We've got an order to chase from the fire brigade of a tank farm operator. They run their machines themselves and pay for every repair in their own workshop. They want a tracked firefighting robot with a water cannon, driven by radio, so that nobody has to stand near a burning tank. It has no pump: two hoses from their pumper feed it. The cannon must pass 80 L/s with 8 bar in the pipe at its foot, and the pipework must be good for 12 bar. It must never throw itself over, even with the power gone. I'd like the jet as low as that allows, and 40° to either side. It will stand in strong radiant heat.

It should stay within 950 mm wide, 1.9 m long, 1.45 m high and 450 kg. It should do at least 1.1 m/s, climb a 25° ramp and a 100 mm kerb, and drag both hoses full, with 30 m of each on the ground. Once parked, the operator wants to raise the cameras by 350 mm. Plan for IP65 and five hours at an average of 950 W. Their chargers are 48 V. The hoses take the male half of a size 65 Machino coupling, JIS B 9911: nose 68.5 across and 20.5 long, shank 63.5. The cannon must come off at a DN80 PN16 flange (200 across, eight M16 on a 160 circle), as on their trucks.

We'd build about 100 a year, and I want the build cost under €30,000. The maker is a sheet-metal and machine shop. It has no budget for moulds or press tools, and its gear hobber cuts only plain cylindrical gears.

---

**The jet sets the layout**

At 8 bar water leaves at no more than 40 m/s, so 80 kg/s pushes back with 80 × 40 = 3.2 kN. At 12 bar it is 4.8 kN. The robot weighs about 380 kg, and I estimate its mass centre 258 mm ahead of the rear road wheels. Its weight therefore resists tipping with 3,730 N × 0.258 m = 960 Nm.

A level jet 650 mm up would tip it with 3.2 × 650 = 2,080 Nm. A raised jet also presses the robot down, and that helps more the further forward the cannon stands. I put the elevation axis 694 mm ahead of the rear wheels. At 40° the tipping moment is 3.2 × (650 cos 40° − 694 sin 40°) = 170 Nm, and at 12 bar it is 250 Nm. With the slew axis above the middle road wheels the 12 bar figure would be 1,060 Nm, so that layout loses.

The ramp sets the angle. With the nose up on 25° the weight holds only about 410 Nm. At 32° the jet would tip with 590 Nm at 8 bar and 880 Nm at 12 bar, and at 38° the 12 bar figure would still be 410 Nm.

A software limit fails with the electronics, and a handwheel can pass it. A welded lug therefore stops the nozzle at 40°, and the motor works from 41° to 75°.

**Getting 80 L/s through**

Each inlet takes half the flow through a 57 mm bore, at 15.7 m/s. A check valve in each lets one hose be lost without emptying the other. Behind the couplings sit ball joints that swing 13°, so the hoses don't wrench the pipe. At 12 bar a ball pushes out with 7 kN, which its screwed collar takes on a cone.

The main is DN100 stainless pipe. There the water runs at 8.7 m/s, against about 15 m/s in DN80. Its 3 mm wall carries 1.2 × 108 / (2 × 3) = 22 MPa. The Y-piece is sand cast in 304, because a forked, domed body would otherwise need many fitted welds.

With the spray sleeve forward, the nozzle's ring gap is 86 by 68 mm. That is 2,177 mm², so the water leaves at 36.7 m/s and uses 6.75 bar. I estimate that bends, vanes and entry bring the need at the cannon's foot to 8.0 bar.

**Aiming without fighting the water**

The jet's line crosses both the slew and the elevation axis, so its thrust doesn't turn either one. The waterway loops out to the left to enter the elevation joint from the side. The return bend lies up to √(146² + 83²) + 83 = 251 mm off the jet's line and carries 4.8 kN × 0.251 m = 1,200 Nm. Its wall is 12 mm of A356. I estimate 49 MPa there. Beside a weld the metal yields at 80 MPa, and I allow 80 / 1.5 = 53. A 9 mm wall would see about 69, and a 6 mm wall about 93. From its 70 mm bore, against 76 mm in the riser elbow, the wall grows outwards, as a narrower bore would take the need past 8 bar. The riser elbow lies nearer to the jet's line. Its curve is bent by 610 Nm at most, so 6 mm is enough there: 93 × 610 / 1,200 = 47 MPa. The outlet elbow sees less.

Both joints are built alike: a hollow 70 mm bore spindle, two 80 × 100 angular contact bearings and a 62-tooth worm wheel. One casting pattern serves both, and so do the same spare bearings, seals and worm gears. The single-start worm locks itself, so no brake is needed. The slew gearmotor gives 1.4 Nm × 62 × 0.4 = 34.7 Nm and the elevation one 59.5 Nm, where I expect to need about 10. Handwheels work both axes without power. The throated wheels are bought, since the shop can't cut them.

**Two motors that don't fit end to end**

The hull is 454 mm wide inside, and two 246 mm motors across it already need 492 mm before any gearbox. Each motor therefore points forward from a 30:1 bevel reducer.

Each sprocket has 135 Nm rated on a 134 mm pitch radius, which gives 2,020 N for the pair:
- A 25° ramp takes 1,575 N of weight and about 270 N of rolling drag.
- The hoses weigh about 228 kg full. At a friction of 0.5 they take 1,120 N, plus about 300 N of rolling drag.
- At 93 rpm the robot does 1.3 m/s.

At the peak of 375 Nm the track pulls 2.8 kN. The outer 6207 bearing then sees 2.8 × 84.5 / 39 = 6.1 kN, plus its share of the track's pretension, against a static rating of about 15 kN. The sprocket is a plate of wear steel on eight screws, because it wears first.

**Running gear the owner can repair**

Fixed wheels would be cheaper, but on a kerb or rubble one pair would take most of a side's weight. Each side has four sprung arms and a front bogie, which pairs a road wheel with a small ramp wheel. Arms and frame plates are laser-cut S355 with turned bosses and hubs welded in. Bronze bushes, pins and bearings can be replaced one by one. The wheels are turned from 6061, which needs no mould. The frames bolt to hull posts, so a whole side comes off.

**Hull, cover and heat**

The hull is folded and welded 304, because foam and water will sit in its corners. Coated mild steel would cost less now and more in the brigade's workshop. Only the flat lid is coated S355, since it unscrews for recoating. The cover sheds its water and carries little, so there cost wins: 2 mm DC01, laser cut, folded and powder coated. A moulded cover would need a tool that 100 a year can't carry.

A small sprinkler above the cannon spreads sixteen 2 mm jets over cover and tracks. Its valve is normally open, so the curtain runs if the power fails.

**Seeing, power and cables**

Two of the four cameras and the gas detector ride in a head on a bought screw column with 400 mm of lift. The lifted mass is about 7 kg, or 70 N against the column's 300 N. A coiled lead follows it up. Cables to the cannon pass near the slew axis and loop loosely past the joints.

Five hours at 950 W is 4.75 kWh, and the battery holds 48 V × 100 Ah = 4.8 kWh. It is charged in place through a stern socket. One control board design serves both hull and cannon. Either stop button cuts all six drives.

**Assembly and service**

Drives go into the hull first, then the running gear, tracks and skirts. The wired tray slides in from below, and the battery rises on its belly plate. Pipework, tower and cover follow.

In each swivel the worm ends just past its bearing, so both bearings are pressed on before the gearmotor goes in from the side. A stem then slides through the gearmotor and turns the worm by a tang, so a failed gearmotor comes off without disturbing the bearings. The finished cannon bolts to its flange, and the hood closes round it in two halves.

**Check against the brief**

- 80 L/s with 8 bar: to be tested. My estimate is 8.0 bar with no margin, and inlet losses come on top at the pumper. If the cannon needs more, its 68 mm baffle must be turned smaller.
- 12 bar pipework: to be tested. I estimate 49 MPa at the return bend and 47 MPa in the riser elbow, against the 53 MPa that I allow. That is close for an estimate, so the bend must be worked out with its drain hole before release.
- Never tips: met by calculation, except when it drags full hoses up the ramp. At 12 bar the jet tips with 4.8 × (650 cos 40° − 694 sin 40°) = 250 Nm. The weight holds 960 Nm on level ground and about 410 Nm with the nose up on the 25° ramp. On the ramp a mass centre 47 mm further back would use up the margin, so its place is to be tested by weighing. Dragging both full hoses adds 1,120 N × 0.398 m = 450 Nm, which the ramp doesn't hold even without the jet. The hoses need a hitch at the stern no more than (410 − 250) / 1,120 = 0.14 m above the ground. The inclinometer and the pressure sensor only warn, so the lug does the work; that costs the lowest jets.
- Lowest jet: 41° driven. It can't fire level; that is the price of low weight.
- Holding its place: at 40° and 8 bar it needs a ground friction of 0.42. Wet steel or mud is to be tested, and so are the motor brakes, which must each hold about 5.5 Nm. With the nose up on the 25° ramp it would need 0.74 and could slide back, so the robot must not fire uphill from a ramp. Nothing in the model stops it yet: that takes an interlocked water valve, or the brigade's consent to a ban.
- 40° to each side: met, 45°.
- Radiant heat: to be tested. Without water the aluminium cannon has little protection. Ask the brigade for the heat flux, then work out the temperatures.
- Width: met, 852 mm over the skirt screws. Length: met, about 1.62 m with the nozzle low and the sleeve forward, and 1.74 m with the longer hull. Height: met, 1,278 mm over the head's screws with the head down.
- Mass: met as drawn, 380 kg by estimate. With the bigger battery and longer hull it is about 415 of 450 kg, too near to call until the longer model's parts are added up.
- 1.1 m/s: met, 1.3 m/s. 25° ramp and hose drag: each within rated torque by itself; both together would need the short-time peak and a ground friction of (1,575 + 1,120) / 3,380 = 0.8, so ask the brigade whether it needs that. At 415 kg the ramp alone takes 1,720 + 295 = 2,015 of the rated 2,020 N, so the motors' heat on a long climb is to be tested. Grip to be tested.
- 100 mm kerb: to be tested. I estimate a limit of about 120 mm for a square step, so it is no stair climber.
- Cameras raised 350 mm: met, 400 mm for the two in the head.
- IP65: to be tested. The lifting column, spray actuator, sprinkler valve, home sensors, handset receiver, keypad and box switch are listed without a protection class, which their makers must confirm.
- Five hours at 950 W: missed with an aged pack. The nominal capacity leaves 1%, which the pack's own reserve can use up, and an aged pack will fall short. If an aged pack holds 80% and keeps a tenth of that back, it takes 4,750 / (48 × 0.8 × 0.9) = 137 Ah, so the pack must grow to 140 Ah; its maker must confirm both shares. Its bay is full, so hull and tracks must get about 120 mm longer; I estimate 17 kg for the pack and 15 kg for the rest. 48 V: met.
- Hose couplings and DN80 flange: met, nose 68.5 by 20.5 mm on a 63.5 mm shank, and 200 mm across with eight M16 on 160 mm.
- Repair in the owner's workshop: served by bolted modules. Changing the battery needs the robot raised on ramps or stands.
- 100 a year, no moulds or press tools, no gears beyond the shop's hobber: met, apart from patterns for the sand castings and a simple cutting die for the gasket. Whether the shop can pay for those is still to be asked.
- €30,000: not costed; parts and hours must be priced before release. The shared swivel and board, the mild-steel cover and the sand castings serve it.

**To do next**

The model that follows doesn't have these changes yet:
1. Lengthen hull and tracks for the bigger battery. Wheel places, frames, cover and mass centre have to be worked out for it. Holds up release, and the hull's drawings first.
2. Add the low hitch for the hoses. Holds up release too.
3. Add the interlocked water valve, unless the brigade accepts a ban on firing uphill from a ramp. Holds up release until that is settled.

design.py (build123d, millimetres) builds the pieces and their assembly, and ends with product, the parts list, where each made piece names the folder of its shop programs. Its other words: bodies: what moves as one, the first standing still; joins: how the copies of a body hold; joints: a tree, each at 0 in the pose drawn; stops: copies that meet at the end of a range; loops: pins that close a linkage; couples: gears, screws, belts and cables; springs: their two ends; cables: drawn only; order: each copy with the way it comes from, and how far; show: about six seconds of the product at work; bends: pressed aside as the other moves; yearly: how many are made in a year; spec: the ratings, loads, sizes and flows of such a product; drives: what moves each axis; tools: tool points with their payload. Part 1 of 6:

FILE: design.py
"""Tracked firefighting robot with an 80 L/s monitor. x to its right, y forward, z up."""

from functools import cache
from math import acos, asin, atan2, cos, degrees, dist, hypot, pi, radians, sin, sqrt, tan

from build123d import *


SIDES = (1, -1)  # right, left
PITCH = {3: 0.5, 4: 0.7, 5: 0.8, 6: 1, 8: 1.25, 10: 1.5, 12: 1.75, 16: 2}  # ISO 261 coarse
G_HALF, G_HALF_PITCH = 20.96, 1.814  # ISO 228 G1/2
G_QUARTER, G_QUARTER_PITCH = 13.16, 1.337  # ISO 228 G1/4
SEAT_FIT, END_FLOAT = 0.005, 0.1  # K7: a housing's bore lies so far under its bearing; and the room beside an outer ring
FINE = 1.5  # pitch of glands, panel units and axle nuts
LEAD_IN, LEAD_IN_L, CORD_GROOVE = 1.4, 2, 2.7  # where an O-ring passes, a 20 degree cone: on the diameter, and its length; the groove of a 2 mm cord
PANEL_THREAD, LAMP_THREAD, GLAND_THREAD, SMALL_GLAND_THREAD = 30, 56, 16, 12

# Hull
HULL_HALF, HULL_FRONT, HULL_REAR, HULL_FLOOR, HULL_TOP = 232, 496, -570, 120, 330
GLACIS_TOP, GLACIS_FOOT, STERN_R = 236, 445, 36
TUB_T, SIDE_T, DECK_T, MEMBER_T, LID_T = 4, 5, 5, 3, 6
GASKET_SHEET, GASKET_T, BONDED_T, CLINCH_HOLE = 2.5, 2, 1, 5.4  # gaskets free and squeezed, bonded seals, M4 clinch nuts
HULL_IN = HULL_HALF - SIDE_T
FLOOR_TOP = HULL_FLOOR + TUB_T
LID_TOP = HULL_TOP + GASKET_T + LID_T
MEMBERS_Y, FLOOR_MEMBER_Y, FLOOR_MEMBER_H = (205, 318), -154, 60
BAY_Y, BAY_W, BAY_L, LID_RIM = -160, 390, 670, 21
LID_SCREWS = [(s * 206, BAY_Y + k * 138) for s in SIDES for k in (-2.5, -1.5, -0.5, 0.5, 1.5, 2.5)] + [(s * 75, BAY_Y + e * 345) for s in SIDES for e in SIDES]
BELLY_Y, BELLY_OPENING, BELLY_SIZE, BELLY_TOP = 25, (392, 330), (446, 408), HULL_FLOOR - GASKET_T
BELLY_SCREWS = [(s * 211, BELLY_Y + k * 96) for s in SIDES for k in range(-2, 3)] + [(k * 105, BELLY_Y + s * 192) for s in SIDES for k in range(-1, 2)]
REAR_PORT_Z, SOCKETS_X, ISOLATOR_X, SOCKET_PITCH = 260, (-141, -69), 0, 26
LUG_T, LUG_W, LUG_H, COVER_SCREW_Z = 15, 25, 33, 354
NOSE_SCREWS_X, TAIL_SCREW_X, FLANK_SCREW_Y = (-187, 0, 187), 97, -478
TOW_PAD_Y, TOW_PAD_T, TOW_PITCH = -509, 15, 36

# Battery and electrics
BATTERY_Y, BATTERY_SIZE, RAIL_X, RAIL_H, RAIL_PITCH = 22, (336, 310, 185), 180, 15, 240
TERMINAL_BAY, TERMINAL_PLUG, TERMINAL_Z, TERMINALS_X = (130, 50, 60), (20, 14), 145, {1: 25, -1: 44}  # the plugs lie sunk in the pack's front and rear top edges
TERMINAL_Y = BATTERY_SIZE[1] / 2 - TERMINAL_BAY[1] + TERMINAL_PLUG[1]
TRAY_Y, TRAY_Z, TRAY_SIZE, TRAY_T, MOUNT_H = -328, 266, (380, 324), 5, 15
TRAY_TOP = TRAY_Z + TRAY_T
TRAY_POSTS = [(s * 60, y) for y in (-180, -476) for s in SIDES]
EAR_T, EAR = 3, 6  # mounting ears of the modules
MODULES = {  # size, then centres
    "Motor driver": ((96, 124, 40), [(136, -412), (-136, -412)]),
    "Contactor": ((50, 56, 50), [(0, -440)]),
    "Converter": ((70, 110, 36), [(0, -250)]),
    "Inclinometer": ((36, 30, 18), [(130, -200)]),
    "Command radio": ((44, 64, 26), [(96, -290)]),
    "Video radio": ((56, 64, 26), [(154, -290)]),
    "Converter fuse": ((30, 40, 26), [(0, -358)]),
    "Distribution block": ((44, 32, 26), [(66, -216)]),
    "Fuse holder": ((40, 50, 56), [(112, 450)]),
    "Charging fuse": ((40, 50, 56), [(-112, 450)]),
    "Junction box": ((120, 50, 40), [(0, 375)]),
    "Sounder": ((60, 26, 84), [(0, 458)]),
    "Gas detector": ((44, 70, 44), [(0, 0)]),
}
BOARD_W, BOARD_L, BOARD_T, BOARD_HOLES, STANDOFF_H = 100, 84, 1.6, (90, 74), 8
HULL_BOARD = (-125, -260)
PLUG_PITCH, PLUG_ROW, BRIDGE_ROW = 20, 26, 13
FRONT_PLUGS = [(k * PLUG_PITCH, PLUG_ROW) for k in (-1.5, -0.5, 0.5, 1.5)]
REAR_PLUGS = [(x, -y) for x, y in FRONT_PLUGS]
LID_GLANDS = {"monitor": (-80, -172), "lamps": (-155, -286), "ranger": (-135, -234), "column": (98, -244), "tower camera": (174, -240), "head": (144, -274), "video": (174, -274),
              "right stop": (154, -336), "left stop": (-154, -330), "right aerial": (166, -444), "left aerial": (-166, -444), "short aerial": (-166, -364)}
MOTOR_SLOT = (56, -365)

# Tracks and wheels; places are (y, z)
TRACK_X, TRACK_W, BELT_T, TREAD_H, TRACK_LINKS, HORN_H = 325, 150, 15, 12.5, 46, 13
LINK_PITCH, CORD_DEPTH, CORE_H = 60, 9.7, 6  # from the belt's inner face, the cords lie so deep and the steel cores stand so high
WHEEL_D, RAMP_D, IDLER_D, ROLLER_D = 125, 85, 155, 84
WHEEL_PITCH, WHEEL_Z = 157, 90
ROAD = [(k * WHEEL_PITCH, WHEEL_Z) for k in range(-2, 3)]
RAMP, IDLER, SPROCKET = (428, 141), (508, 280), (-482, 200)
FRAME_TOP = 355
ROLLERS = [(205, FRAME_TOP), (-125, FRAME_TOP)]
STATIONS = [*ROAD, RAMP, IDLER, *ROLLERS]
HUB_D, HUB_HALF, WHEEL_BEARING = 55, 26, (20, 47, 14)  # 6204
WHEEL_IN, NUT_SEAT, WHEEL_DISH, WHEEL_OUT = 29, 41.5, 56, 66  # from the track's middle
CAP_D, CAP_PCD, RAMP_CAP_D, RAMP_CAP_PCD, CAP_H = 62, 46, 52, 42, 12
AXLE_WASHER, CAP_POCKET = (17, 30, 3), (32, 10)  # ISO 7089, 300 HV, spreads the nut's force over the aluminium; the nut's room in the cap

# Suspension
FRAME_GAP, FRAME_T, ARM_T = 40, 5, 10
FRAME_OUT = FRAME_GAP / 2 + FRAME_T
ARM_REACH, ARM_DROP = 48, 70
CRANK_R, CRANK_ANGLE, HUB_RING = 60, 175, 6
REAR_SWING, ARM_SWING, BOGIE_SWING = (0, 24), (0, 35), (-4, 18)  # the rear arm stops 3.5 short of the sprocket's teeth; the bogie also yields to a blow on its ramp wheel
SWINGS = (REAR_SWING, *[ARM_SWING] * 3, BOGIE_SWING)
DAMPER_L, DAMPER_ANGLES, SPRING_SEATS, SPRING_D, SPRING_WIRE = 165, (*[58] * 4, 80), (34, 147), 37, 6
BUFFER_D, BUFFER_L, BUFFER_SQUEEZE, REBOUND_D, REBOUND_L = 21, 18, 7, 14, 14  # the rubber buffers outside a damper and inside the bogie's
CRANKS = [(y + ARM_REACH, z + ARM_DROP) for y, z in ROAD[:4]]
BOGIE, BOGIE_EYE = (385, 203), (312, 172)
PIVOTS = [*CRANKS, BOGIE]
PIVOT_D, BUSH_D, BOSS_D, PIN_D, CLEVIS_W = 16, 20, 32, 10, 24
FRAME_POSTS = [*[(y + 69, z + 62) for y, z in CRANKS], (-300, 290), (408, 236)]
FRAME_WASHER = (11, 34, 3)  # ISO 7094
COLLAR_D, JACK_Y, JACK_T, JACK_D, JACK_L = 68, 420, 16, 12, 80  # the jack draws the idler 15 back and pushes it 20 forward
JACK_WINDOW, JACK_WINDOW_SIZE = (392, 285), (52, 56)  # for a spanner on the jack's head and lock nut

# Track drive
TEETH, SPROCKET_TIP_R, SPROCKET_T, SPROCKET_PCD, SPROCKET_PILOT = 14, 129, 15, 86, 60
SPROCKET_SEAT_R = round(TEETH * LINK_PITCH / (2 * pi) - CORD_DEPTH, 1)  # the belt's inner face
SPROCKET_ROOT_R = SPROCKET_SEAT_R - CORE_H
SPROCKET_BOLTS = [a + b for a in range(0, 360, 90) for b in (-16, 16)]
DRIVE_BEARING, DRIVE_SEAL = (35, 72, 17), (45, 62, 8)  # 6207, DIN 3760
DRIVE_SPAN, DRIVE_FLOAT, HOUSING_L, HOUSING_FLANGE, HOUSING_PCD = 56, 0.5, 66, 12, 108  # from the hull's face
SHAFT_END_D, SHAFT_IN, KEY_W, KEY_H, KEY_L, KEY_DEPTH, KEYS_Z = 32, -75, 10, 8, 45, 5, (-42, 85)  # DIN 6885
HUB_FACE = TRACK_X + SPROCKET_T / 2 - HULL_HALF
HUB_FLANGE, HUB_END = 10, 115
HUB_SEAL, END_SEAL = (40.7, 51, 2), (10.7, 17, 1.5)  # bonded seals that shut the hub's keyway off
REDUCER_W, REDUCER_H, REDUCER_NOSE, MOTOR_L, DRIVE_RATIO = 110, 126, 70, 246, 30

# Skirts
SHEET, BEND_R, SEAM = 2, 2, 0.3
SKIRT_X, SKIRT_FLANGE = 422.5, 18
SKIRT = [(-521, 249), (-497, 310), (-150, 387), (220, 385), (466, 351), (512, 304), (514, 275), (489, 211), (213, 211), (178, 242)]
SKIRT_POSTS = [(-221, 272), (-55, 309), (129, 309), (364, 237)]

# Cover, on the inside of the sheet
COVER_HALF, COVER_NOSE, COVER_TAIL, COVER_HEM = 237, 501, -535, 336
LAMP_X, LAMP_Z, RANGER_X, HEAT_SENSOR_X = 182, 397, -62, 60
AERIALS, AERIAL_FOOT, AERIAL_HOLE = [(166, -474), (-166, -474), (-166, -394)], 452, 56
STOP_X, STOP_Y = 171, -345
HATCH_SCREWS = [(93, -40), (-93, -40), (-77, -290), (61, -522), (-61, -522)]
HOOD_SCREWS_Y, HOOD_HOLE = (62, 180, 292, 335), 136
TAB_T = 4  # hood tabs and head plate

# Tower and head, about the lift's axis
TOWER_X, TOWER_Y, TOWER_FOOT, TOWER_TOP = 124, -186, 470, 1073
TOWER_HALF, TOWER_FRONT, TOWER_BACK = 70, 61, -101
TOWER_FACE_FOOT, TOWER_FACE_TOP, TOWER_BEVEL = 50, 25, 56
PANEL_SCREWS_Z, PANEL_SCREW_X = [550 + k * 124 for k in range(5)], 62
SPACER_Y, SPACERS_Z, TOWER_CAMERA_Z = -10, (484, 903), 639
COLUMN_W, COLUMN_L, COLUMN_TOP, COLUMN_BOLTS, LIFT = 80, 70, 1040, (100, 50), 400
NECK_W, NECK_L, NECK_CAP_H, NECK_BOLTS = 70, 60, 10, (56, 44)
HEAD_FOOT, HEAD_H, HEAD_HALF, HEAD_END = 1103, 173, 110, 102
HEAD_FACE_HALF, HEAD_SIDE_HALF, HEAD_TOP_HALF, HEAD_FLOOR_HALF = 94, 65, 63, 71
HEAD_CHIN, HEAD_BROW, LENS_Z, RECESS_Z, RECESS_HALF = 51, 155, 126, 82, 61
HEAD_CABLE_X, HEAD_CABLE_Y, HEAD_DRAINS = 0, -68, (112, 186)

# Waterway in the body
PIPE_D, PIPE_WALL, PIPE_Z, MITRE_R = 114.3, 3, 398, 68  # DN100
FORK_Y, FORK_ANGLE, FORK_TRUNK, FORK_BRANCH, BRANCH_D = -500, 21, 20, 144, 92
WATER_THREAD, WATER_PITCH, THREAD_L, STUB_COLLAR, JOINT_GROOVE = 85, 2, 20, 13, 3  # M85 x 2
STUB_GROOVE, STUB_NECK, MOUTH_D = 3.7, 81.5, 86.3  # the O-ring's room at the root of that thread
SOCKET_AT, BALL_AT, INLET_END = FORK_BRANCH + STUB_COLLAR, 286, 460
FORK_DOME, SOCKET_D, SOCKET_BORE = 122, 102, 70
FORK_WALL, STUB_BORE, VALVE_L, VALVE_OFFSET = 6, 74, 16, 4
PORT_D, PORT_H, PORT_HOLE, PORT_SPIGOT, PORT_THREAD = 22, 9, 18, 3, 12  # weld-on G1/4 bosses
QUARTER_SEAL, HALF_SEAL = (13.7, 20.6, 2), (21.5, 28.7, 2.5)  # bonded seals for G1/4 and G1/2
SUMP_LEAN, PRESSURE_PORT_Y = 15, 130
FLANGE_D, FLANGE_PCD, FLANGE_T, PEDESTAL_T, FLANGE_Z = 200, 160, 15, 18, 463  # DN80 PN16 bolt pattern
RISER_SOCKET, BELL_R = 4, 10  # the riser's flange leads the water in by a bell mouth
LEG_T, LEG_W, LEG_BOLT_X, LEG_PITCH, REAR_LEG_Y = 8, 120, 108, 60, -400

# Swivel inlet, from the ball's centre
BALL_D, BALL_SWING, COLLAR_ENDS, TAIL_TUBE_AT, TAIL_TUBE_D = 86, 13, (-40, 21), 35, 76
SOCKET_FLARE, BALL_SCREW_Z, COLLAR_STEP = -46, -21, -10
BALL_BACK, SEAT_ANGLE, COLLAR_THREAD, SOCKET_TIP = 29, 25, 90, -8.5  # M90 x 1.5
COLLAR_THREAD_END, COLLAR_LAND_D, COLLAR_SEAL_Z = -29, 88, -13  # the O-ring lies between the water and both screws and thread
TAIL_THREAD, TAIL_LAND, TAIL_THREAD_END, TAIL_SPIGOT = 63, 4, 17, 29  # M63 x 1.5
TAIL_SEAL_D, TAIL_SEAL_AT = 61, 23  # the O-ring lies beyond the thread, on a smaller nose
NOSE_D, NOSE_L, SHANK_D, INLET_BORE = 68.5, 20.5, 63.5, 57  # male Machino coupling, JIS B 9911 size 65
RELEASE_L, RELEASE_FLANGE, RELEASE_TRAVEL = 25, (86, 6), 14
NOSE_AT = INLET_END - BALL_AT - NOSE_L
TAIL_TUBE_END = NOSE_AT - RELEASE_L - RELEASE_TRAVEL

# Monitor, about the slew axis
SLEW_Y, SLEW_POSE, SLEW_LIMIT, ELEVATION_POSE = 262, -3, 45, 48
ELEVATION_LIMITS = (41, 75)  # as on a portable monitor, a welded lug keeps the jet too steep to throw the robot back
WAY_D, WAY_BORE = 88, 76
WAY_RIM = (WAY_D + WAY_BORE) / 2
LOOP_D, LOOP_BORE, LOOP_FLARE = 94, 70, (66, 20)  # the return bend's outside and bore; the small end and the length of the cone at its inlet
SLEW_Z, LOOP_Z, ELEVATION_Y, ELEVATION_Z, ELEVATION_X = 610, 768, 118, 650, -74
SWIVEL_D, SWIVEL_L, SWIVEL_PCD, RING_T = 116, 72, 108, 4
SWIVEL_BEARING, SWIVEL_SEATS, SPINDLE_BORE, SEAL_D = (80, 100, 10), (10, 48), 70, 78  # two 71816 AC back to back
WHEEL_KEY, WHEEL_KEY_FLOOR, WHEEL_HUB_D, MAGNET_R = (20, 6, 4), 37.5, 88, 42.5  # DIN 6885-3
SPACER_T, SPACER_R, SPACER_ARC, SPACER_WINDOW, WIPER_Z, RING_GAP = 1.5, 48.45, (1, 359), (62, 24), 2, 0.3  # its window in degrees and height
PRELOAD_NUT_H, PRELOAD_PITCH, NUT_ROOM_D, NUT_SEAL_AT, LINER_D, WEEP_ANGLE = 6.5, 1, 94, 3, 82, 225  # M80 x 1
OVERTRAVEL, STOP_ANGLE, STOP_ARC, STOP_R, STOP_H = 1, 270, 30, 55, 6.5  # the block on the retaining ring meets a lug so many degrees past each limit
STOP_LUG_ARC, STOP_LUG_R, STOP_LUG_T = 24, 49.8, 6
SLEW_RANGE = [s * (SLEW_LIMIT + OVERTRAVEL) - SLEW_POSE for s in (-1, 1)]
ELEVATION_RANGE = [limit + s * OVERTRAVEL - ELEVATION_POSE for s, limit in zip((-1, 1), ELEVATION_LIMITS)]
BEAD_D, BEAD_Z, BEAD_W, ELBOW_COLLAR, GUSSET_T, GUSSET_TOP = 112, 63, 4, (102, 11), 6, 560
MODULE, WORM_TEETH, WORM_PITCH_D, WHEEL_FACE, BACKLASH, GREASE_ANGLE = 1.5, 62, 27, 14, 0.2, 70
WORM_Y, WORM_Z = -(MODULE * WORM_TEETH + WORM_PITCH_D) / 2, 34
WORM_LEAD, WORM_HALF, WHEEL_PITCH_R = pi * MODULE, 14, MODULE * WORM_TEETH / 2
TUBE_D, TUBE_ENDS, TUBE_PCD, SPIGOT, WORM_BEARING = 50, (-49, 62), 41, 3, (12, 32, 10)
GEARBOX_W, GEARBOX_H, MOTOR_PLUG, WORM_END, DRIVE_PIN, STEM_AT, STEM_D, STEM_PIN = 50, 58, (147, 46), 65, 116, 120, 16, 6
QUILL_D, WORM_SLOT, TANG_T, TANG_R, TANG_GAP = 11.95, (5, 6), 4.9, 5, 1  # what enters the gearmotor's bore; the slot in the worm's end, wide and deep; the stem's tang in it
TANG_TIP = WORM_END - WORM_SLOT[1] + TANG_GAP - STEM_AT
SLEW_WHEEL_D, ELEVATION_WHEEL_D, SLEW_WHEEL_AT, ELEVATION_WHEEL_AT, GUIDE_T, SENSOR_ANGLE = 140, 112, 140, 266, 6, 128
LOOP_X = ELEVATION_X - SWIVEL_L
LOOP_R = hypot(ELEVATION_Y, LOOP_Z - ELEVATION_Z) / 2
ELBOW_R, OUTLET_R = LOOP_Z - SLEW_Z - SWIVEL_L, 62
RISER_FOOT = FLANGE_Z + PEDESTAL_T + GASKET_T
SPRINKLER_X, SPRINKLER_BOSS, BOSS_OD, SPRINKLER_VALVE_H, DRAIN_ANGLE = -112, 66, 38, 86, 160
SPRINKLER_NECK, CROWN_D, CROWN_ENDS = 34, 64, (72, 97)
CROWN_THREAD, CROWN_SEAT, JET_D, JET_ROWS, JETS = 20, 83, 2, (74.5, 79.5), 8  # M20 x 1.5

# Nozzle, along the jet from the elevation axis
NOZZLE_AT, NOZZLE_COLLAR, NOZZLE_END, NOZZLE_D, BARREL_D, NOZZLE_BORE = 92, 160, 290, 98, 86, 70
LOCK_RING_T, NOZZLE_THREAD_END, NOZZLE_SEAL, OUTLET_END, SPIDER_AT, SPIDER_SEAT_D = 8, 105, 112, 115.5, 121.5, 82
SLEEVE_AT, SLEEVE_D, RIM_AT, RIM_END, RIM_D, FOG_TEETH, FOG_TOOTH_H, SLEEVE_RIBS, RIB_L = 205, 104, 258, 314, 140, 30, 7, 12, 30
BAFFLE_AT, BAFFLE_END, BAFFLE_D, SPRAY_TRAVEL = 280, 342, 68, 25  # at 80 L/s the ring between baffle and sleeve takes 6.8 of the 8 bar, the waterway the rest
LIP_D, LIP_L, BAFFLE_STEM_L = 76, 8, 195  # the barrel's mouth flares round the baffle's cone
SPIDER_T, SPIDER_HUB_D, SPIDER_HUB_L, VANES, VANE_T, VANE_NOSE, VANE_ROOT = 11.5, 22, 28, 3, 3.5, 1.5, 5.5
NOZZLE_SCREWS, SADDLE_TURNS, SLEEVE_SCREW = (138, 151), (-35, 90), 245

# Keypad box
BOX_AT, BOX_TILT, BOX_SIZE, BOX_WALL, BOX_LID_T = (104, -68, 738), 14, (118, 146, 56), 5, 3
BOX_FLOOR, BOX_GASKET_SHEET, BOX_GASKET_T, BOX_SPACER_D = 13, 3, 2, 5  # the foam gasket free, and squeezed to its spacers
BOX_TOP = BOX_SIZE[2] + BOX_GASKET_T + BOX_LID_T
BOX_SCREWS, BOX_BOARD_Y = (106, 134), -12
BOX_GLANDS = [(x, 54) for x, _ in FRONT_PLUGS]
BOX_FEET = [(28, -25), (28, 25)]
GAP_PAD_X, GAP_PAD_SIZE = 12, (54, 14)  # under the board's bridges: leads their heat into the box's floor
RATING_PLATE, RATING_PLATE_Z, EARTH_STUD = (90, 32), 22, (-63, 700)


# ---------------------------------------------------------------- sketch and feature helpers

def polar(r, angle, about=(0, 0)):
    return about[0] + r * cos(radians(angle)), about[1] + r * sin(radians(angle))


def less(a, b):
    return a[0] - b[0], a[1] - b[1]


def around(items):
    """Each item of a closed chain, with the one before and the one after."""
    items = list(items)
    return zip(items[-1:] + items[:-1], items, items[1:] + items[:1])


def facing(origin, z_dir, x_dir=None):
    return Plane(origin, x_dir=x_dir, z_dir=z_dir).location


def bolt_circle(pcd, count, start=0):
    return [polar(pcd / 2, start + k * 360 / count) for k in range(count)]


def corners(across, along):
    return [(a * across / 2, b * along / 2) for a in SIDES for b in SIDES]


def half_section(*steps):
    """Half section of a round piece about Z. Each step is (diameter, z) or (diameter, z, chamfer)."""
    points = []
    for before, here, after in around(steps):
        a, p, b = (Vector(s[0] / 2, 0, s[1]) for s in (before, here, after))
        points += [p + (q - p).normalized() * here[2] for q in (a, b)] if len(here) > 2 else [p]
    return Face(Wire.make_polygon(points))


def cord_groove(land, floor, z, wide=CORD_GROOVE):
    """The steps of an O-ring's groove about z, between two diameters."""
    return (land, z - wide / 2), (floor, z - wide / 2), (floor, z + wide / 2), (land, z + wide / 2)


def outline(*points, on=Plane.XY):
    """A closed sketch. Each point is (u, v) or (u, v, corner radius)."""
    turns = []
    for before, here, after in around(points):
        a, p, b = (Vector(*q[:2]) for q in (before, here, after))
        u, v = (a - p).normalized(), (b - p).normalized()
        half, r = acos(u.dot(v)) / 2, sum(here[2:])
        turns.append([p + u * (r / tan(half)), p + (u + v).normalized() * (r / sin(half) - r), p + v * (r / tan(half))] if r else [p])
    edges = [Edge.make_three_point_arc(*t) for t in turns if len(t) > 1] + [Edge.make_line(t[-1], n[0]) for _, t, n in around(turns)]
    face = Face(Wire(edges))
    return on.location * (face if face.normal_at().Z > 0 else -face)


def wraps(circles):
    """For circles (centre, radius) in counter-clockwise order: the angles at which a taut band meets and leaves each."""
    def leave(a, b):
        return degrees(atan2(*less(b[0], a[0])[::-1]) - acos((a[1] - b[1]) / dist(a[0], b[0])))
    return [(*here, leave(before, here), leave(before, here) + (leave(here, after) - leave(before, here)) % 360) for before, here, after in around(circles)]


def band(*circles):
    """The sketch that a taut band round the circles encloses."""
    arcs = [[polar(r, angle, centre) for angle in (start, (start + end) / 2, end)] for centre, r, start, end in wraps(circles)]
    return Face(Wire([e for _, arc, after in around(arcs) for e in (Edge.make_three_point_arc(*arc), Edge.make_line(arc[2], after[0]))]))


def tap_drill(d, pitch=None):
    return round((d - (pitch or PITCH[d])) * 20) / 20


@cache
def blind_thread(d, depth):
    """A blind tapped hole down from the origin, drilled three pitches deeper than its thread."""
    core, floor = tap_drill(d), -depth - 3 * PITCH[d]
    return Solid.revolve(half_section((0, 0), (d, 0), (d, -depth), (core, -depth), (core, floor), (0, floor - 0.3 * core)), 360, Axis.Z)


def blind_hole(d, depth):
    """A drilled hole down from the origin, with the drill's point."""
    return Solid.revolve(half_section((0, 0), (d, 0), (d, -depth), (0, -depth - 0.3 * d)), 360, Axis.Z)


def through(a, b, c):
    """The plane through three points, facing up."""
    normal = (b - a).cross(c - a)
    return Plane(a, z_dir=normal if normal.Z > 0 else -normal)


def meet(*planes, x=None, y=None, z=None):
    """The point common to three planes; x, y or z stand for square ones."""
    rows = [(p.z_dir, p.z_dir.dot(p.origin)) for p in planes] + [(Vector(n), v) for n, v in (((1, 0, 0), x), ((0, 1, 0), y), ((0, 0, 1), z)) if v is not None]
    (a, p), (b, q), (c, r) = rows
    return (b.cross(c) * p + c.cross(a) * q + a.cross(b) * r) / a.dot(b.cross(c))


def left(point):
    return Vector(-point.X, point.Y, point.Z)


def slot_between(plane, a, b, width):
    """Sketch of a slot on a plane, between the feet of two points."""
    a, b = (tuple(plane.to_local_coords(Vector(p)))[:2] for p in (a, b))
    return plane.location * band((a, width / 2), (b, width / 2))


def folded(outward, *facets, t=SHEET, r=BEND_R, trim=()):
    """Sheet-metal feature. Each facet lists its corners on one face of the sheet, which is t thick toward `outward` of the first.
    A facet is bent from the first earlier one that shares an edge with it; other shared edges are open seams. trim: (corner, corner, mm) sets an edge back."""
    def key(a, b):
        return tuple(round(v, 3) for v in (*a, *b))

    def normal(ring):
        return sum((p.cross(q) for _, p, q in around(ring)), Vector()).normalized()

    rings, owner, back, bends = [], {}, {}, []
    for k, facet in enumerate(facets):
        ring = [Vector(p) for p in facet]
        if any(key(p, q) in owner for _, p, q in around(ring)) or k == 0 and normal(ring).dot(Vector(outward)) < 0:
            ring.reverse()
        rings.append(ring)
        shared = sorted((owner[key(q, p)], i, p, q) for i, (_, p, q) in enumerate(around(ring)) if key(q, p) in owner)
        for n, ((parent, j), i, p, q) in enumerate(shared):
            a, b = normal(rings[parent]), normal(ring)
            convex = a.cross(b).dot(p - q) > 0
            back[key(p, q)] = back[key(q, p)] = SEAM if n else (r if convex else r + t) * tan(acos(a.dot(b)) / 2)
            if n == 0:
                bends.append((parent, j, k, i, convex, q, p))
        owner.update({key(p, q): (k, i) for i, (_, p, q) in enumerate(around(ring))})
    for p, q, mm in trim:
        back[key(p, q)] = back[key(q, p)] = mm
    flats = []
    for ring in rings:
        face = Plane(ring[0], z_dir=normal(ring))
        fences = [Plane(p, z_dir=face.z_dir.cross(q - p)).offset(back.get(key(p, q), 0)) for _, p, q in around(ring)]
        flats.append([meet(face, before, here) for before, here, _ in around(fences)])
    solids = [Solid.extrude(Face(Wire.make_polygon(flat)), normal(flat) * t) for flat in flats]
    for parent, j, child, i, convex, start, end in bends:
        a, b, along = normal(rings[parent]), normal(rings[child]), (end - start).normalized()
        root = flats[parent][j]
        relief = [t * (sum((corner - v).length < 0.01 for bend in bends for v in bend[5:]) > 1) for corner in (start, end)]
        lo = max(0, (flats[child][(i + 1) % len(flats[child])] - root).dot(along)) + relief[0]
        hi = min((flats[parent][(j + 1) % len(flats[parent])] - root).dot(along), (flats[child][i] - root).dot(along)) - relief[1]
        edge = Face(Wire.make_polygon([root + along * lo, root + along * hi, root + along * hi + a * t, root + along * lo + a * t]))
        solids.append(Solid.revolve(edge, degrees(acos(a.dot(b))), Axis(root - a * r if convex else root + a * (r + t), a.cross(b))))
    return solids[0].fuse(*solids[1:], tol=1e-4).clean() if bends else solids[0]


# ---------------------------------------------------------------- worked-out places

STANDING, HANGING = (Align.CENTER, Align.CENTER, Align.MIN), (Align.CENTER, Align.CENTER, Align.MAX)
FLIP, CROSSWISE = Rot(180, 0, 0), Rot(0, 90, 0)
WORM_AXIS = facing((0, WORM_Y, WORM_Z), (1, 0, 0), (0, 1, 0))
TUBE_FACES = [WORM_AXIS * Pos(0, 0, TUBE_ENDS[0]) * FLIP, WORM_AXIS * Pos(0, 0, TUBE_ENDS[1])]
SENSOR_PORT = Rot(0, 0, SENSOR_ANGLE) * Pos(SWIVEL_D / 2 + 1, 0, WORM_Z) * CROSSWISE
GREASE_PORT = Rot(0, 0, GREASE_ANGLE) * Pos(SWIVEL_D / 2 + 1, 0, WORM_Z) * CROSSWISE
BALL_SCREWS = [Rot(0, 0, turn) * Pos(SOCKET_D / 2, 0, BALL_SCREW_Z) * CROSSWISE for turn in (80, 200, 320)]
EYES = [*[polar(CRANK_R, CRANK_ANGLE, crank) for crank in CRANKS], BOGIE_EYE]
ANCHORS = [polar(DAMPER_L, angle, eye) for eye, angle in zip(EYES, DAMPER_ANGLES)]
STROKES = [[round(DAMPER_L - dist(anchor, polar(dist(eye, pivot), degrees(atan2(*less(eye, pivot)[::-1])) - turn, pivot)), 3) for turn in swing]
           for pivot, eye, anchor, swing in zip(PIVOTS, EYES, ANCHORS, SWINGS)]
REAR_STROKE, DAMPER_STROKE, BOGIE_STROKE = STROKES[::2]
TRACK_WHEELS = [(SPROCKET, SPROCKET_SEAT_R), (ROAD[0], WHEEL_D / 2), (ROAD[4], WHEEL_D / 2), (RAMP, RAMP_D / 2), (IDLER, IDLER_D / 2), *[(c, ROLLER_D / 2) for c in ROLLERS]]
SPROCKET_PHASE = sum(wraps(TRACK_WHEELS)[0][2:]) / 2  # a tooth stands in the middle of the wrap

# Corners and facets of the cover's right half
NOSE_CORNER, NOSE_RIDGE = Vector(COVER_HALF, COVER_NOSE, 445), Vector(116, COVER_NOSE, 467)
SHOULDER, PEAK, TAIL_CORNER = Vector(COVER_HALF, -134, 479), Vector(135, -20, 541), Vector(COVER_HALF, COVER_TAIL, 425)
NOSE_HEM, TAIL_HEM = Vector(COVER_HALF, COVER_NOSE, COVER_HEM), Vector(COVER_HALF, COVER_TAIL, COVER_HEM)
LEDGE = through(NOSE_CORNER, SHOULDER, NOSE_RIDGE)
VALLEY = meet(LEDGE, x=168, y=-32)
CHEEK, GILL = through(NOSE_RIDGE, VALLEY, PEAK), through(PEAK, VALLEY, SHOULDER)
BROW, HAUNCH = meet(CHEEK, y=446, z=489), meet(GILL, y=-146, z=504)
TAIL_BEVEL = meet(through(SHOULDER, HAUNCH, TAIL_CORNER), y=COVER_TAIL, z=447)
WING = through(HAUNCH, TAIL_BEVEL, PEAK)
TAIL_RIDGE = meet(WING, x=82, y=COVER_TAIL)
FORE_DECK, AFT_DECK = through(PEAK, left(PEAK), BROW), through(PEAK, left(PEAK), TAIL_RIDGE)
HOOD_SEAT = FORE_DECK.offset(SHEET + SEAM)
HOOD_HEEL, HOOD_TOE = meet(HOOD_SEAT, x=108, y=17), meet(HOOD_SEAT, x=96, y=374)
HOOD_REAR_TOP, HOOD_FRONT_TOP = Vector(0, 50, 552), Vector(84, 350, 529)
HOOD_TOP, HOOD_SIDE = through(HOOD_FRONT_TOP, left(HOOD_FRONT_TOP), HOOD_REAR_TOP), through(HOOD_HEEL, HOOD_TOE, HOOD_FRONT_TOP)
HOOD_ENDS = {1: through(HOOD_TOE, left(HOOD_TOE), HOOD_FRONT_TOP), -1: through(HOOD_HEEL, left(HOOD_HEEL), HOOD_REAR_TOP)}
HOOD_SCREWS = [facing(hand(meet(HOOD_SIDE, FORE_DECK.offset(9), y=y)), hand(HOOD_SIDE.z_dir), FORE_DECK.z_dir.cross(hand(HOOD_SIDE.z_dir))) for y in HOOD_SCREWS_Y for hand in (Vector, left)]
HATCH_SEATS = [facing(meet(AFT_DECK, x=x, y=y), AFT_DECK.z_dir) for x, y in HATCH_SCREWS]
COVER_SCREWS = [*[facing((x, COVER_NOSE, COVER_SCREW_Z), (0, 1, 0), (-1, 0, 0)) for x in NOSE_SCREWS_X],
                *[facing((s * TAIL_SCREW_X, COVER_TAIL, COVER_SCREW_Z), (0, -1, 0), (1, 0, 0)) for s in SIDES],
                *[facing((s * COVER_HALF, FLANK_SCREW_Y, COVER_SCREW_Z), (s, 0, 0), (0, s, 0)) for s in SIDES]]

# Facets of the head's right half
HEAD_CROWN = HEAD_H - SHEET
HEAD_ROOF = through(Vector(HEAD_TOP_HALF, 0, HEAD_CROWN), Vector(HEAD_TOP_HALF, 1, HEAD_CROWN), Vector(HEAD_HALF, 0, HEAD_BROW))
HEAD_JAW = through(Vector(HEAD_FLOOR_HALF, 0, SHEET), Vector(HEAD_FLOOR_HALF, 1, SHEET), Vector(HEAD_HALF, 0, HEAD_CHIN))
ROOF_SCREWS = [facing(meet(HEAD_ROOF, x=HEAD_HALF - 12, y=s * 45), HEAD_ROOF.z_dir) for s in SIDES]
CROWN_SCREWS = [Pos(s * 42, HEAD_END - 13, HEAD_CROWN) for s in SIDES]

# The drain sits under the return bend, square to its wall
DRAIN_RADIAL = Vector(sin(radians(DRAIN_ANGLE)), -cos(radians(DRAIN_ANGLE)), 0)
DRAIN_WAY = (DRAIN_RADIAL + Vector(0, 0, 1)).normalized()
DRAIN = facing(DRAIN_RADIAL * LOOP_R + DRAIN_WAY * (LOOP_D / 2), DRAIN_WAY)

# The main drains under the Y-piece's dome, clear of the stern; its pressure is tapped on its left side
SUMP_WAY = Vector(0, *polar(-1, 90 - SUMP_LEAN))
SUMP = facing(Vector(0, PIPE_D / 2 - FORK_DOME - 1, -1) + SUMP_WAY * (PIPE_D / 2 - 1), SUMP_WAY)
PRESSURE_PORT = facing((0, -PIPE_D / 2, PRESSURE_PORT_Y - FORK_Y - FORK_TRUNK), (0, -1, 0))


# ---------------------------------------------------------------- hull

def hull_profile(inset):
    """Bow, belly and stern, so far inside the hull's skin."""
    lean = atan2(HULL_FRONT - GLACIS_FOOT, GLACIS_TOP - HULL_FLOOR)
    bow_r = 2.5 * TUB_T - inset
    return [(HULL_FRONT - inset, HULL_TOP), (HULL_FRONT - inset, GLACIS_TOP + inset * tan(lean / 2), bow_r),
            (GLACIS_FOOT - inset * tan(pi / 4 - lean / 2), HULL_FLOOR + inset, bow_r),
            (HULL_REAR + inset, HULL_FLOOR + inset, STERN_R - inset), (HULL_REAR + inset, HULL_TOP - inset, STERN_R - inset)]


def make_hull_tub():
    lip = HULL_REAR + STERN_R + 10
    with BuildPart() as tub:
        extrude(outline(*hull_profile(0), (lip, HULL_TOP), (lip, HULL_TOP - TUB_T), *hull_profile(TUB_T)[::-1], on=Plane.YZ), HULL_IN, both=True)
        with BuildSketch(Plane.XZ.offset(-HULL_REAR)):
            with Locations((ISOLATOR_X, REAR_PORT_Z)):
                Circle(PANEL_THREAD / 2 + 0.25)
            with Locations([(x, REAR_PORT_Z) for x in SOCKETS_X]):
                Circle(12.25)
                with Locations(corners(SOCKET_PITCH, SOCKET_PITCH)):
                    Circle(3 / 2)
        extrude(amount=-TUB_T, mode=Mode.SUBTRACT)
        with BuildSketch(Plane.XY.offset(HULL_FLOOR)):
            with Locations((0, BELLY_Y)):
                RectangleRounded(*BELLY_OPENING, 8)
            with Locations(BELLY_SCREWS):
                Circle(9 / 2)
        extrude(amount=TUB_T, mode=Mode.SUBTRACT)
    return tub.part


def make_belly_plate():
    """Carries the battery, which is charged in place. In the workshop, with the tracks on 250 high ramps, a pallet jack lowers it until the plugs are at hand under the hull;
    tray and track motors follow."""
    with BuildPart() as plate:
        with BuildSketch(), Locations((0, BELLY_Y)):
            RectangleRounded(*BELLY_SIZE, 12)
        extrude(amount=TUB_T)
        with Locations(BELLY_SCREWS):
            Hole(9 / 2)
    return plate.part


def make_belly_gasket():
    with BuildPart() as gasket:
        with BuildSketch(), Locations((0, BELLY_Y)):
            RectangleRounded(*BELLY_SIZE, 12)
            RectangleRounded(*BELLY_OPENING, 8, mode=Mode.SUBTRACT)
        extrude(amount=GASKET_SHEET / 2, both=True)
        with Locations(BELLY_SCREWS):
            Hole(9 / 2)
    return gasket.part


def make_hull_side():
    with BuildPart() as side:
        extrude(outline(*hull_profile(0)), SIDE_T)
        with Locations(SPROCKET):
            Hole(80.3 / 2)
            with Locations(bolt_circle(HOUSING_PCD, 6)):
                Hole(9 / 2)
        with Locations(FRAME_POSTS):
            Hole(20.2 / 2)
    return side.part


def make_deck():
    rear, front = HULL_REAR + STERN_R + 10, HULL_FRONT - TUB_T
    with BuildPart() as deck:
        with BuildSketch():
            with Locations((0, (rear + front) / 2)):
                Rectangle(2 * HULL_IN, front - rear)
            with Locations((0, BAY_Y)):
                RectangleRounded(BAY_W, BAY_L, 8, mode=Mode.SUBTRACT)
        extrude(amount=DECK_T)
        with Locations(LID_SCREWS):
            Hole(6.6 / 2)
        with Locations((0, SLEW_Y)), Locations(corners(2 * LEG_BOLT_X, LEG_PITCH)):
            Hole(9 / 2)
        with Locations(module_screws(*ON_DECK)):
            Hole(4.5 / 2)
        with Locations([MODULES[name][1][0] for name in FUSES]):
            Hole(26 / 2)
    return deck.part


def make_cross_member():
    with BuildPart() as member:
        with BuildSketch() as web:
            Rectangle(2 * HULL_IN, HULL_TOP - DECK_T - FLOOR_TOP)
            chamfer(web.vertices(), 8)
            with GridLocations(140, 0, 3, 1):
                RectangleRounded(105, 130, 25, mode=Mode.SUBTRACT)
        extrude(amount=MEMBER_T / 2, both=True)
    return member.part


def make_floor_member():
    with BuildPart() as member:
        with BuildSketch() as web:
            Rectangle(2 * HULL_IN, FLOOR_MEMBER_H, align=(Align.CENTER, Align.MIN))
            chamfer(web.vertices().group_by(Axis.Y)[0], 8)
        extrude(amount=SIDE_T / 2, both=True)
    return member.part


def make_frame_post():
    seat = TRACK_X - FRAME_OUT - HULL_HALF
    end = seat + FRAME_T + FRAME_GAP
    with BuildPart() as post:
        revolve(half_section((0, -SIDE_T), (20, -SIDE_T, 0.5), (20, 0), (32, 0), (32, seat, 0.5), (24, seat), (24, end, 1), (0, end)), Axis.Z)
        with Locations((0, 0, end)):
            add(blind_thread(10, 18), mode=Mode.SUBTRACT)
    return post.part


def make_tray_post():
    high = TRAY_Z - MOUNT_H - FLOOR_TOP
    with BuildPart() as post:
        with BuildSketch():
            Circle(16 / 2)
        extrude(amount=high)
        with Locations((0, 0, high)):
            add(blind_thread(6, 13), mode=Mode.SUBTRACT)
    return post.part


def make_cover_lug():
    with BuildPart() as lug:
        with Locations((0, HULL_TOP - COVER_SCREW_Z, 0)):
            Box(LUG_W, LUG_H, LUG_T, align=(Align.CENTER, Align.MIN, Align.MAX))
        Hole(6 / 2)
    return lug.part


def make_battery_rail():
    with BuildPart() as rail:
        Box(25, RAIL_PITCH + 40, RAIL_H)
        with GridLocations(0, RAIL_PITCH, 1, 2):
            Hole(8 / 2)
    return rail.part


def make_tow_pad():
    with BuildPart() as pad:
        Box(64, 50, TOW_PAD_T)
        with GridLocations(TOW_PITCH, 0, 2, 1):
            Hole(10 / 2)  # for a towing eye
    return pad.part


def make_lid_gasket():
    with BuildPart() as gasket:
        with BuildSketch(), Locations((0, BAY_Y)):
            RectangleRounded(BAY_W + 2 * LID_RIM, BAY_L + 2 * LID_RIM, 10)
            RectangleRounded(BAY_W, BAY_L, 8, mode=Mode.SUBTRACT)
        extrude(amount=GASKET_SHEET / 2, both=True)
        with Locations(LID_SCREWS):
            Hole(6.6 / 2)
    return gasket.part


def make_hull_lid():
    with BuildPart() as lid:
        with BuildSketch(), Locations((0, BAY_Y)):
            RectangleRounded(BAY_W + 2 * LID_RIM, BAY_L + 2 * LID_RIM, 10)
        extrude(amount=LID_T)
        with Locations(LID_SCREWS):
            Hole(6.6 / 2)
        with Locations(list(LID_GLANDS.values())):
            Hole(GLAND_THREAD / 2)
        with Locations((0, REAR_LEG_Y)), Locations(corners(2 * LEG_BOLT_X, LEG_PITCH)):
            Hole(9 / 2)
        with Locations((TOWER_X, TOWER_Y)), Locations(corners(*COLUMN_BOLTS)):
            Hole(9 / 2)
        with Locations(AERIALS):
            Hole(9 / 2)
    return lid.part


def module_screws(*names):
    return [(x, y + s * (MODULES[name][0][1] / 2 + EAR)) for name in names for x, y in MODULES[name][1] for s in SIDES]


ON_TRAY = ("Motor driver", "Contactor", "Converter fuse", "Converter", "Distribution block", "Inclinometer", "Command radio", "Video radio")
FUSES = ("Fuse holder", "Charging fuse")  # at hand behind the nose panel
ON_DECK = ("Junction box", "Sounder", *FUSES)


def make_tray():
    """A drawer: two screws hold its front, and its rear slides under two shoulder screws."""
    with BuildPart() as tray:
        with BuildSketch():
            with Locations((0, TRAY_Y)):
                RectangleRounded(*TRAY_SIZE, 10)
            with Locations([(s * MOTOR_SLOT[0], MOTOR_SLOT[1]) for s in SIDES]):
                RectangleRounded(44, 70, 15, mode=Mode.SUBTRACT)
            with Locations([(x, y - 10) for x, y in TRAY_POSTS[2:]]):
                SlotCenterToCenter(20, 8.4, rotation=90, mode=Mode.SUBTRACT)
        extrude(amount=TRAY_T)
        with Locations(TRAY_POSTS[:2]):
            Hole(6.6 / 2)
        with Locations(module_screws(*ON_TRAY)):
            Hole(4 / 2)
        with Locations(HULL_BOARD), Locations(corners(*BOARD_HOLES)):
            Hole(3 / 2)
    return tray.part


def make_control_board():
    with BuildPart() as board:
        with BuildSketch():
            Rectangle(BOARD_W, BOARD_L)
        extrude(amount=BOARD_T)
        with Locations(corners(*BOARD_HOLES)):
            Hole(3.2 / 2)
    return board.part


def make_aerial_post():
    high = AERIAL_FOOT - LID_TOP
    with BuildPart() as post:
        with BuildSketch():
            Circle(25 / 2)
        extrude(amount=high)
        with Locations(Pos(0, 0, high), Rot(180, 0, 0)):
            add(blind_thread(8, 16), mode=Mode.SUBTRACT)
    return post.part


# ---------------------------------------------------------------- track drive, z outward from the hull's face

SEAL_GROOVE = (124.5, 3.5, 2)  # outside the screws: middle diameter, width, depth


def drive_housing_blank():
    seat, seal = DRIVE_BEARING[1] - SEAT_FIT, DRIVE_SEAL[1]
    with BuildPart() as blank:
        revolve(half_section((seat, -4, 0.5), (80, -4, 0.5), (80, 0), (134, 0, 0.5), (134, HOUSING_FLANGE, 1), (84, HOUSING_FLANGE), (84, HOUSING_L, 1),
                             (seal, HOUSING_L, 0.5), (seal, DRIVE_SPAN + DRIVE_FLOAT), (seat, DRIVE_SPAN + DRIVE_FLOAT)), Axis.Z)
    return blank.part


def make_drive_housing():
    groove, wide, deep = SEAL_GROOVE
    with BuildPart() as housing:
        add(drive_housing_blank())
        revolve(half_section((groove - wide, 0), (groove + wide, 0), (groove + wide, deep), (groove - wide, deep)), Axis.Z, mode=Mode.SUBTRACT)
        with Locations(bolt_circle(HOUSING_PCD, 6)):
            Hole(9 / 2)
    return housing.part

def make_drive_shaft():
    seat, end, wide, tip = DRIVE_BEARING[0] + 0.01, SHAFT_END_D - 0.03, DRIVE_BEARING[2], HUB_END - 1
    with BuildPart() as shaft:
        revolve(half_section((0, SHAFT_IN), (end, SHAFT_IN, 1), (end, 0), (seat, 0, 0.5), (seat, wide), (42, wide), (42, DRIVE_SPAN - wide), (seat, DRIVE_SPAN - wide),
                             (seat, DRIVE_SPAN - 1, 0.5), (end, DRIVE_SPAN - 1), (end, tip, 1), (0, tip)), Axis.Z)
        with BuildSketch(Plane.YZ.offset(SHAFT_END_D / 2 - KEY_DEPTH)), Locations([(0, z) for z in KEYS_Z]):
            SlotOverall(KEY_L, KEY_W, rotation=90)
        extrude(amount=KEY_H, mode=Mode.SUBTRACT)
        with Locations((0, 0, tip)):
            add(blind_thread(10, 20), mode=Mode.SUBTRACT)
    return shaft.part


KEYWAY_TOP = SHAFT_END_D / 2 + 3.3  # DIN 6885


def make_sprocket_hub():
    back = HUB_FACE + HUB_FLANGE
    with BuildPart() as hub:
        revolve(half_section((SHAFT_END_D, DRIVE_SPAN, 0.5), (DRIVE_SEAL[0], DRIVE_SPAN, 0.5), (DRIVE_SEAL[0], HOUSING_L + 4), (SPROCKET_PILOT, HOUSING_L + 4, 1), (SPROCKET_PILOT, HUB_FACE),
                             (120, HUB_FACE, 0.5), (120, back, 1), (54, back), (54, HUB_END, 0.5), (SHAFT_END_D, HUB_END, 0.5)), Axis.Z)
        with Locations([polar(SPROCKET_PCD / 2, a) for a in SPROCKET_BOLTS]):
            Hole(9 / 2)
        Box(KEYWAY_TOP, KEY_W, HUB_END, align=(Align.MIN, Align.CENTER, Align.MIN), mode=Mode.SUBTRACT)
    return hub.part


def make_sprocket():
    with BuildPart() as sprocket:
        with BuildSketch():
            Circle(SPROCKET_ROOT_R)
            with PolarLocations(0, TEETH):
                add(outline((SPROCKET_ROOT_R - 3, -19), (SPROCKET_TIP_R, -14, 4), (SPROCKET_TIP_R, 14, 4), (SPROCKET_ROOT_R - 3, 19)))
            with PolarLocations(90, TEETH // 2):
                SlotOverall(52, 34, rotation=90, mode=Mode.SUBTRACT)
        extrude(amount=SPROCKET_T)
        Hole(SPROCKET_PILOT / 2 + 0.15)
        with Locations([polar(SPROCKET_PCD / 2, a) for a in SPROCKET_BOLTS]):
            Hole(8 / 2)
    return sprocket.part


def make_end_washer():
    with BuildPart() as washer:
        with BuildSketch():
            Circle(52 / 2)
        extrude(amount=FRAME_T)
        Hole(11 / 2)
    return washer.part


# ---------------------------------------------------------------- running gear, sketched in (y, z)

def frame_plate(outer):
    """The plate that carries pivots, dampers, rollers and idler."""
    fingers = [(y + u, z + v, r) for y, z in CRANKS for u, v, r in ((48, 86, 10), (36, 46, 15), (-28, 2, 15), (4, -26, 15), (92, 52, 15), (98, 86, 10))]
    with BuildPart() as plate:
        with BuildSketch():
            add(outline((-335, 246, 10), *fingers, (342, 246, 10), (352, 170, 12), (392, 166, 12), (442, 238, 15), (540, 238, 4), (540, 322, 4), (470, 322, 20),
                        (432, 346, 20), (280, FRAME_TOP), (-190, FRAME_TOP), (-335, 322, 10)))
            with Locations([(y + 40, z + 27) for y, z in CRANKS]):
                SlotOverall(36, 13, rotation=42, mode=Mode.SUBTRACT)
            with Locations([(y - 35, 279) for y, _ in CRANKS[1:]]):
                SlotOverall(80, 32, mode=Mode.SUBTRACT)
            with Locations(ROLLERS):
                Circle(HUB_D / 2 + 0.1, mode=Mode.SUBTRACT)
            with Locations((IDLER[0] + 15, IDLER[1])):
                SlotCenterToCenter(60, HUB_D + 0.2, mode=Mode.SUBTRACT)
            if outer:
                with Locations(JACK_WINDOW):
                    RectangleRounded(*JACK_WINDOW_SIZE, 5, mode=Mode.SUBTRACT)
        extrude(amount=FRAME_T / 2, both=True)
        with Locations(PIVOTS):
            Hole(10.5 / 2)
        with Locations(ANCHORS):
            Hole(PIN_D / 2 + 0.1)
        with Locations(FRAME_POSTS):
            Hole(11 / 2 if outer else 24.5 / 2)
        if outer:
            with Locations(SKIRT_POSTS):
                Hole(6.6 / 2)
    return plate.part


def make_inner_frame():
    return frame_plate(outer=False)


def make_outer_frame():
    return frame_plate(outer=True)


def make_jack_block():
    with BuildPart() as block:
        Box(FRAME_GAP, 25, JACK_T)
        Hole(JACK_D / 2)
    return block.part


def make_skirt_post():
    long = SKIRT_X - SHEET - TRACK_X - FRAME_OUT
    with BuildPart() as post:
        with BuildSketch():
            Circle(14 / 2)
        extrude(amount=long)
        with Locations((0, 0, long)):
            add(blind_thread(6, 13), mode=Mode.SUBTRACT)
    return post.part


def make_swing_arm():
    wheel, eye = (-ARM_REACH, -ARM_DROP), polar(CRANK_R, CRANK_ANGLE)
    with BuildPart() as arm:
        with BuildSketch():
            add(band(((0, 0), BOSS_D / 2 + 8), (wheel, HUB_D / 2 + HUB_RING)))
            add(band(((0, 0), BOSS_D / 2 + 3), (eye, 13)))
        extrude(amount=ARM_T / 2, both=True)
        for centre, d in (((0, 0), BOSS_D), (wheel, HUB_D), (eye, PIN_D)):
            with Locations(centre):
                Hole(d / 2 + 0.1)
    return arm.part


def make_bogie():
    road, ramp, eye = (less(p, BOGIE) for p in (ROAD[4], RAMP, BOGIE_EYE))
    with BuildPart() as bogie:
        with BuildSketch():
            add(band(((0, 0), BOSS_D / 2 + 8), (road, HUB_D / 2 + HUB_RING), (ramp, HUB_D / 2 + HUB_RING)))
            add(band((road, 24), (eye, 13)))
        extrude(amount=ARM_T / 2, both=True)
        for centre, d in (((0, 0), BOSS_D), (road, HUB_D), (ramp, HUB_D), (eye, PIN_D)):
            with Locations(centre):
                Hole(d / 2 + 0.1)
    return bogie.part


WELD_STOCK = 0.6  # left in a seat that is bored after welding


def make_pivot_boss(stock=0):
    half, bore, lead_in = FRAME_GAP / 2 - 1, BUSH_D - stock, 0.5 + stock / 2
    with BuildPart() as boss:
        revolve(half_section((bore, -half, lead_in), (BOSS_D, -half, 0.5), (BOSS_D, half, 0.5), (bore, half, lead_in)), Axis.Z)
    return boss.part


def make_pivot_bush():
    half, d = FRAME_GAP / 2 - 0.2, BUSH_D + 0.07
    with BuildPart() as bush:
        revolve(half_section((PIVOT_D, -half, 0.3), (d, -half, 0.5), (d, half, 0.5), (PIVOT_D, half, 0.3)), Axis.Z)
    return bush.part


def make_pivot_pin():
    half, d, core = FRAME_GAP / 2, PIVOT_D - 0.12, tap_drill(10)  # the bush closes by 0.06 when it is pressed in
    with BuildPart() as pin:
        revolve(half_section((10, -half), (d, -half, 0.5), (d, half, 0.5), (10, half), (10, half - 15), (core, half - 15), (core, 15 - half), (10, 15 - half)), Axis.Z)
    return pin.part


def headed_pin(grip):
    """A pin with a groove for a DIN 6799 clip, size 8."""
    d, groove = PIN_D - 0.05, -grip - 0.2
    with BuildPart() as pin:
        revolve(half_section((0, 2.5), (14, 2.5, 0.5), (14, 0), (d, 0), (d, groove), (8, groove), (8, groove - 1.05), (d, groove - 1.05), (d, groove - 3.5, 0.5), (0, groove - 3.5)), Axis.Z)
    return pin.part


def make_anchor_pin():
    return headed_pin(2 * FRAME_OUT)


def make_clevis_pin():
    return headed_pin(CLEVIS_W)


def hub_bore(stock=0):
    seat, floor, lead_in = WHEEL_BEARING[1] - SEAT_FIT - stock, HUB_HALF - WHEEL_BEARING[2] - END_FLOAT, 0.5 + stock / 2
    return (seat, HUB_HALF, lead_in), (seat, floor), (41, floor), (41, -floor), (seat, -floor), (seat, -HUB_HALF, lead_in)


def make_wheel_hub(stock=0):
    with BuildPart() as hub:
        revolve(half_section((HUB_D, -HUB_HALF, 0.5), (HUB_D, HUB_HALF, 0.5), *hub_bore(stock)), Axis.Z)
    return hub.part


def make_idler_hub():
    half = FRAME_GAP / 2 - 0.2
    with BuildPart() as hub:
        revolve(half_section((HUB_D, -HUB_HALF, 0.5), (HUB_D, -half), (COLLAR_D, -half, 1), (COLLAR_D, half, 1), (HUB_D, half), (HUB_D, HUB_HALF, 0.5), *hub_bore()), Axis.Z)
    return hub.part


AXLE_END, AXLE_RELIEF = NUT_SEAT + 24, (NUT_SEAT - 0.5, NUT_SEAT + 2.5)


def make_axle():
    d, collar = WHEEL_BEARING[0], HUB_HALF - WHEEL_BEARING[2]
    half = [(25, collar), (d + 0.01, collar), (d + 0.01, HUB_HALF - 0.5), (d - 0.04, HUB_HALF), (d - 0.04, AXLE_RELIEF[0], 0.5), (13.8, AXLE_RELIEF[0]), (13.8, AXLE_RELIEF[1]),
            (16, AXLE_RELIEF[1]), (16, AXLE_END, 1), (0, AXLE_END)]
    with BuildPart() as axle:
        revolve(half_section(*half, *[(s[0], -s[1], *s[2:]) for s in half[::-1]]), Axis.Z)
    return axle.part


def dished_wheel(d, rim, pcd=None):
    """One of a twin pair; z runs outward from the track's middle."""
    with BuildPart() as wheel:
        revolve(half_section((WHEEL_BEARING[0], HUB_HALF, 0.5), (28, HUB_HALF), (28, WHEEL_IN), (d, WHEEL_IN, 2), (d, WHEEL_OUT, 2.5), (d - 2 * rim, WHEEL_OUT),
                             (d - 2 * rim - 6, WHEEL_DISH), (34, WHEEL_DISH), (34, NUT_SEAT), (WHEEL_BEARING[0], NUT_SEAT)), Axis.Z)
        if pcd:
            with Locations((0, 0, WHEEL_DISH)), Locations(bolt_circle(pcd, 4, 45)):
                add(blind_thread(4, 10), mode=Mode.SUBTRACT)
    return wheel.part


def make_road_wheel():
    return dished_wheel(WHEEL_D, 11, CAP_PCD)


def make_ramp_wheel():
    return dished_wheel(RAMP_D, 7, RAMP_CAP_PCD)


def make_idler_wheel():
    return dished_wheel(IDLER_D, 9, CAP_PCD)


def make_return_roller():
    return dished_wheel(ROLLER_D, 7)


def hub_cap(d, pcd):
    pocket, deep = CAP_POCKET
    with BuildPart() as cap:
        revolve(half_section((0, deep), (pocket, deep), (pocket, 0), (d, 0, 0.5), (d, CAP_H, 1), (0, CAP_H)), Axis.Z)
        with Locations(bolt_circle(pcd, 4, 45)):
            Hole(4.5 / 2)
    return cap.part


def make_wheel_cap():
    return hub_cap(CAP_D, CAP_PCD)


def make_ramp_cap():
    return hub_cap(RAMP_CAP_D, RAMP_CAP_PCD)


def skirt(side):
    face = [Vector(0, y, z) for y, z in SKIRT]
    inward = Vector(-SKIRT_FLANGE, 0, 0)
    with BuildPart() as panel:
        add(folded((1, 0, 0), face, *[(a, b, b + inward, a + inward) for a, b in zip(face[1:7], face[2:8])]))
        with Locations(Plane.YZ), Locations(SKIRT_POSTS):
            Hole(6.6 / 2)
        if side < 0:
            mirror(about=Plane.YZ, mode=Mode.REPLACE)
    return panel.part


def make_right_skirt():
    return skirt(1)


def make_left_skirt():
    return skirt(-1)


# ---------------------------------------------------------------- cover

def tower_plan(z, grow=0):
    """Right half of the tower's section at a height: front, bevel and rear corner."""
    half = TOWER_FACE_FOOT + (TOWER_FACE_TOP - TOWER_FACE_FOOT) * (z - TOWER_FOOT) / (TOWER_TOP - TOWER_FOOT)
    return [Vector(half + grow / 2, TOWER_FRONT + grow, z), Vector(TOWER_HALF + grow, TOWER_FRONT - (TOWER_HALF - half) * tan(radians(TOWER_BEVEL)) + grow / 2, z),
            Vector(TOWER_HALF + grow, TOWER_BACK - grow, z)]


def tower_opening(plane):
    half = tower_plan(TOWER_FOOT, SHEET + 2)
    return Face(Wire.make_polygon([meet(plane, x=TOWER_X + p.X, y=TOWER_Y + p.Y) for p in half + [left(p) for p in half[::-1]]]))
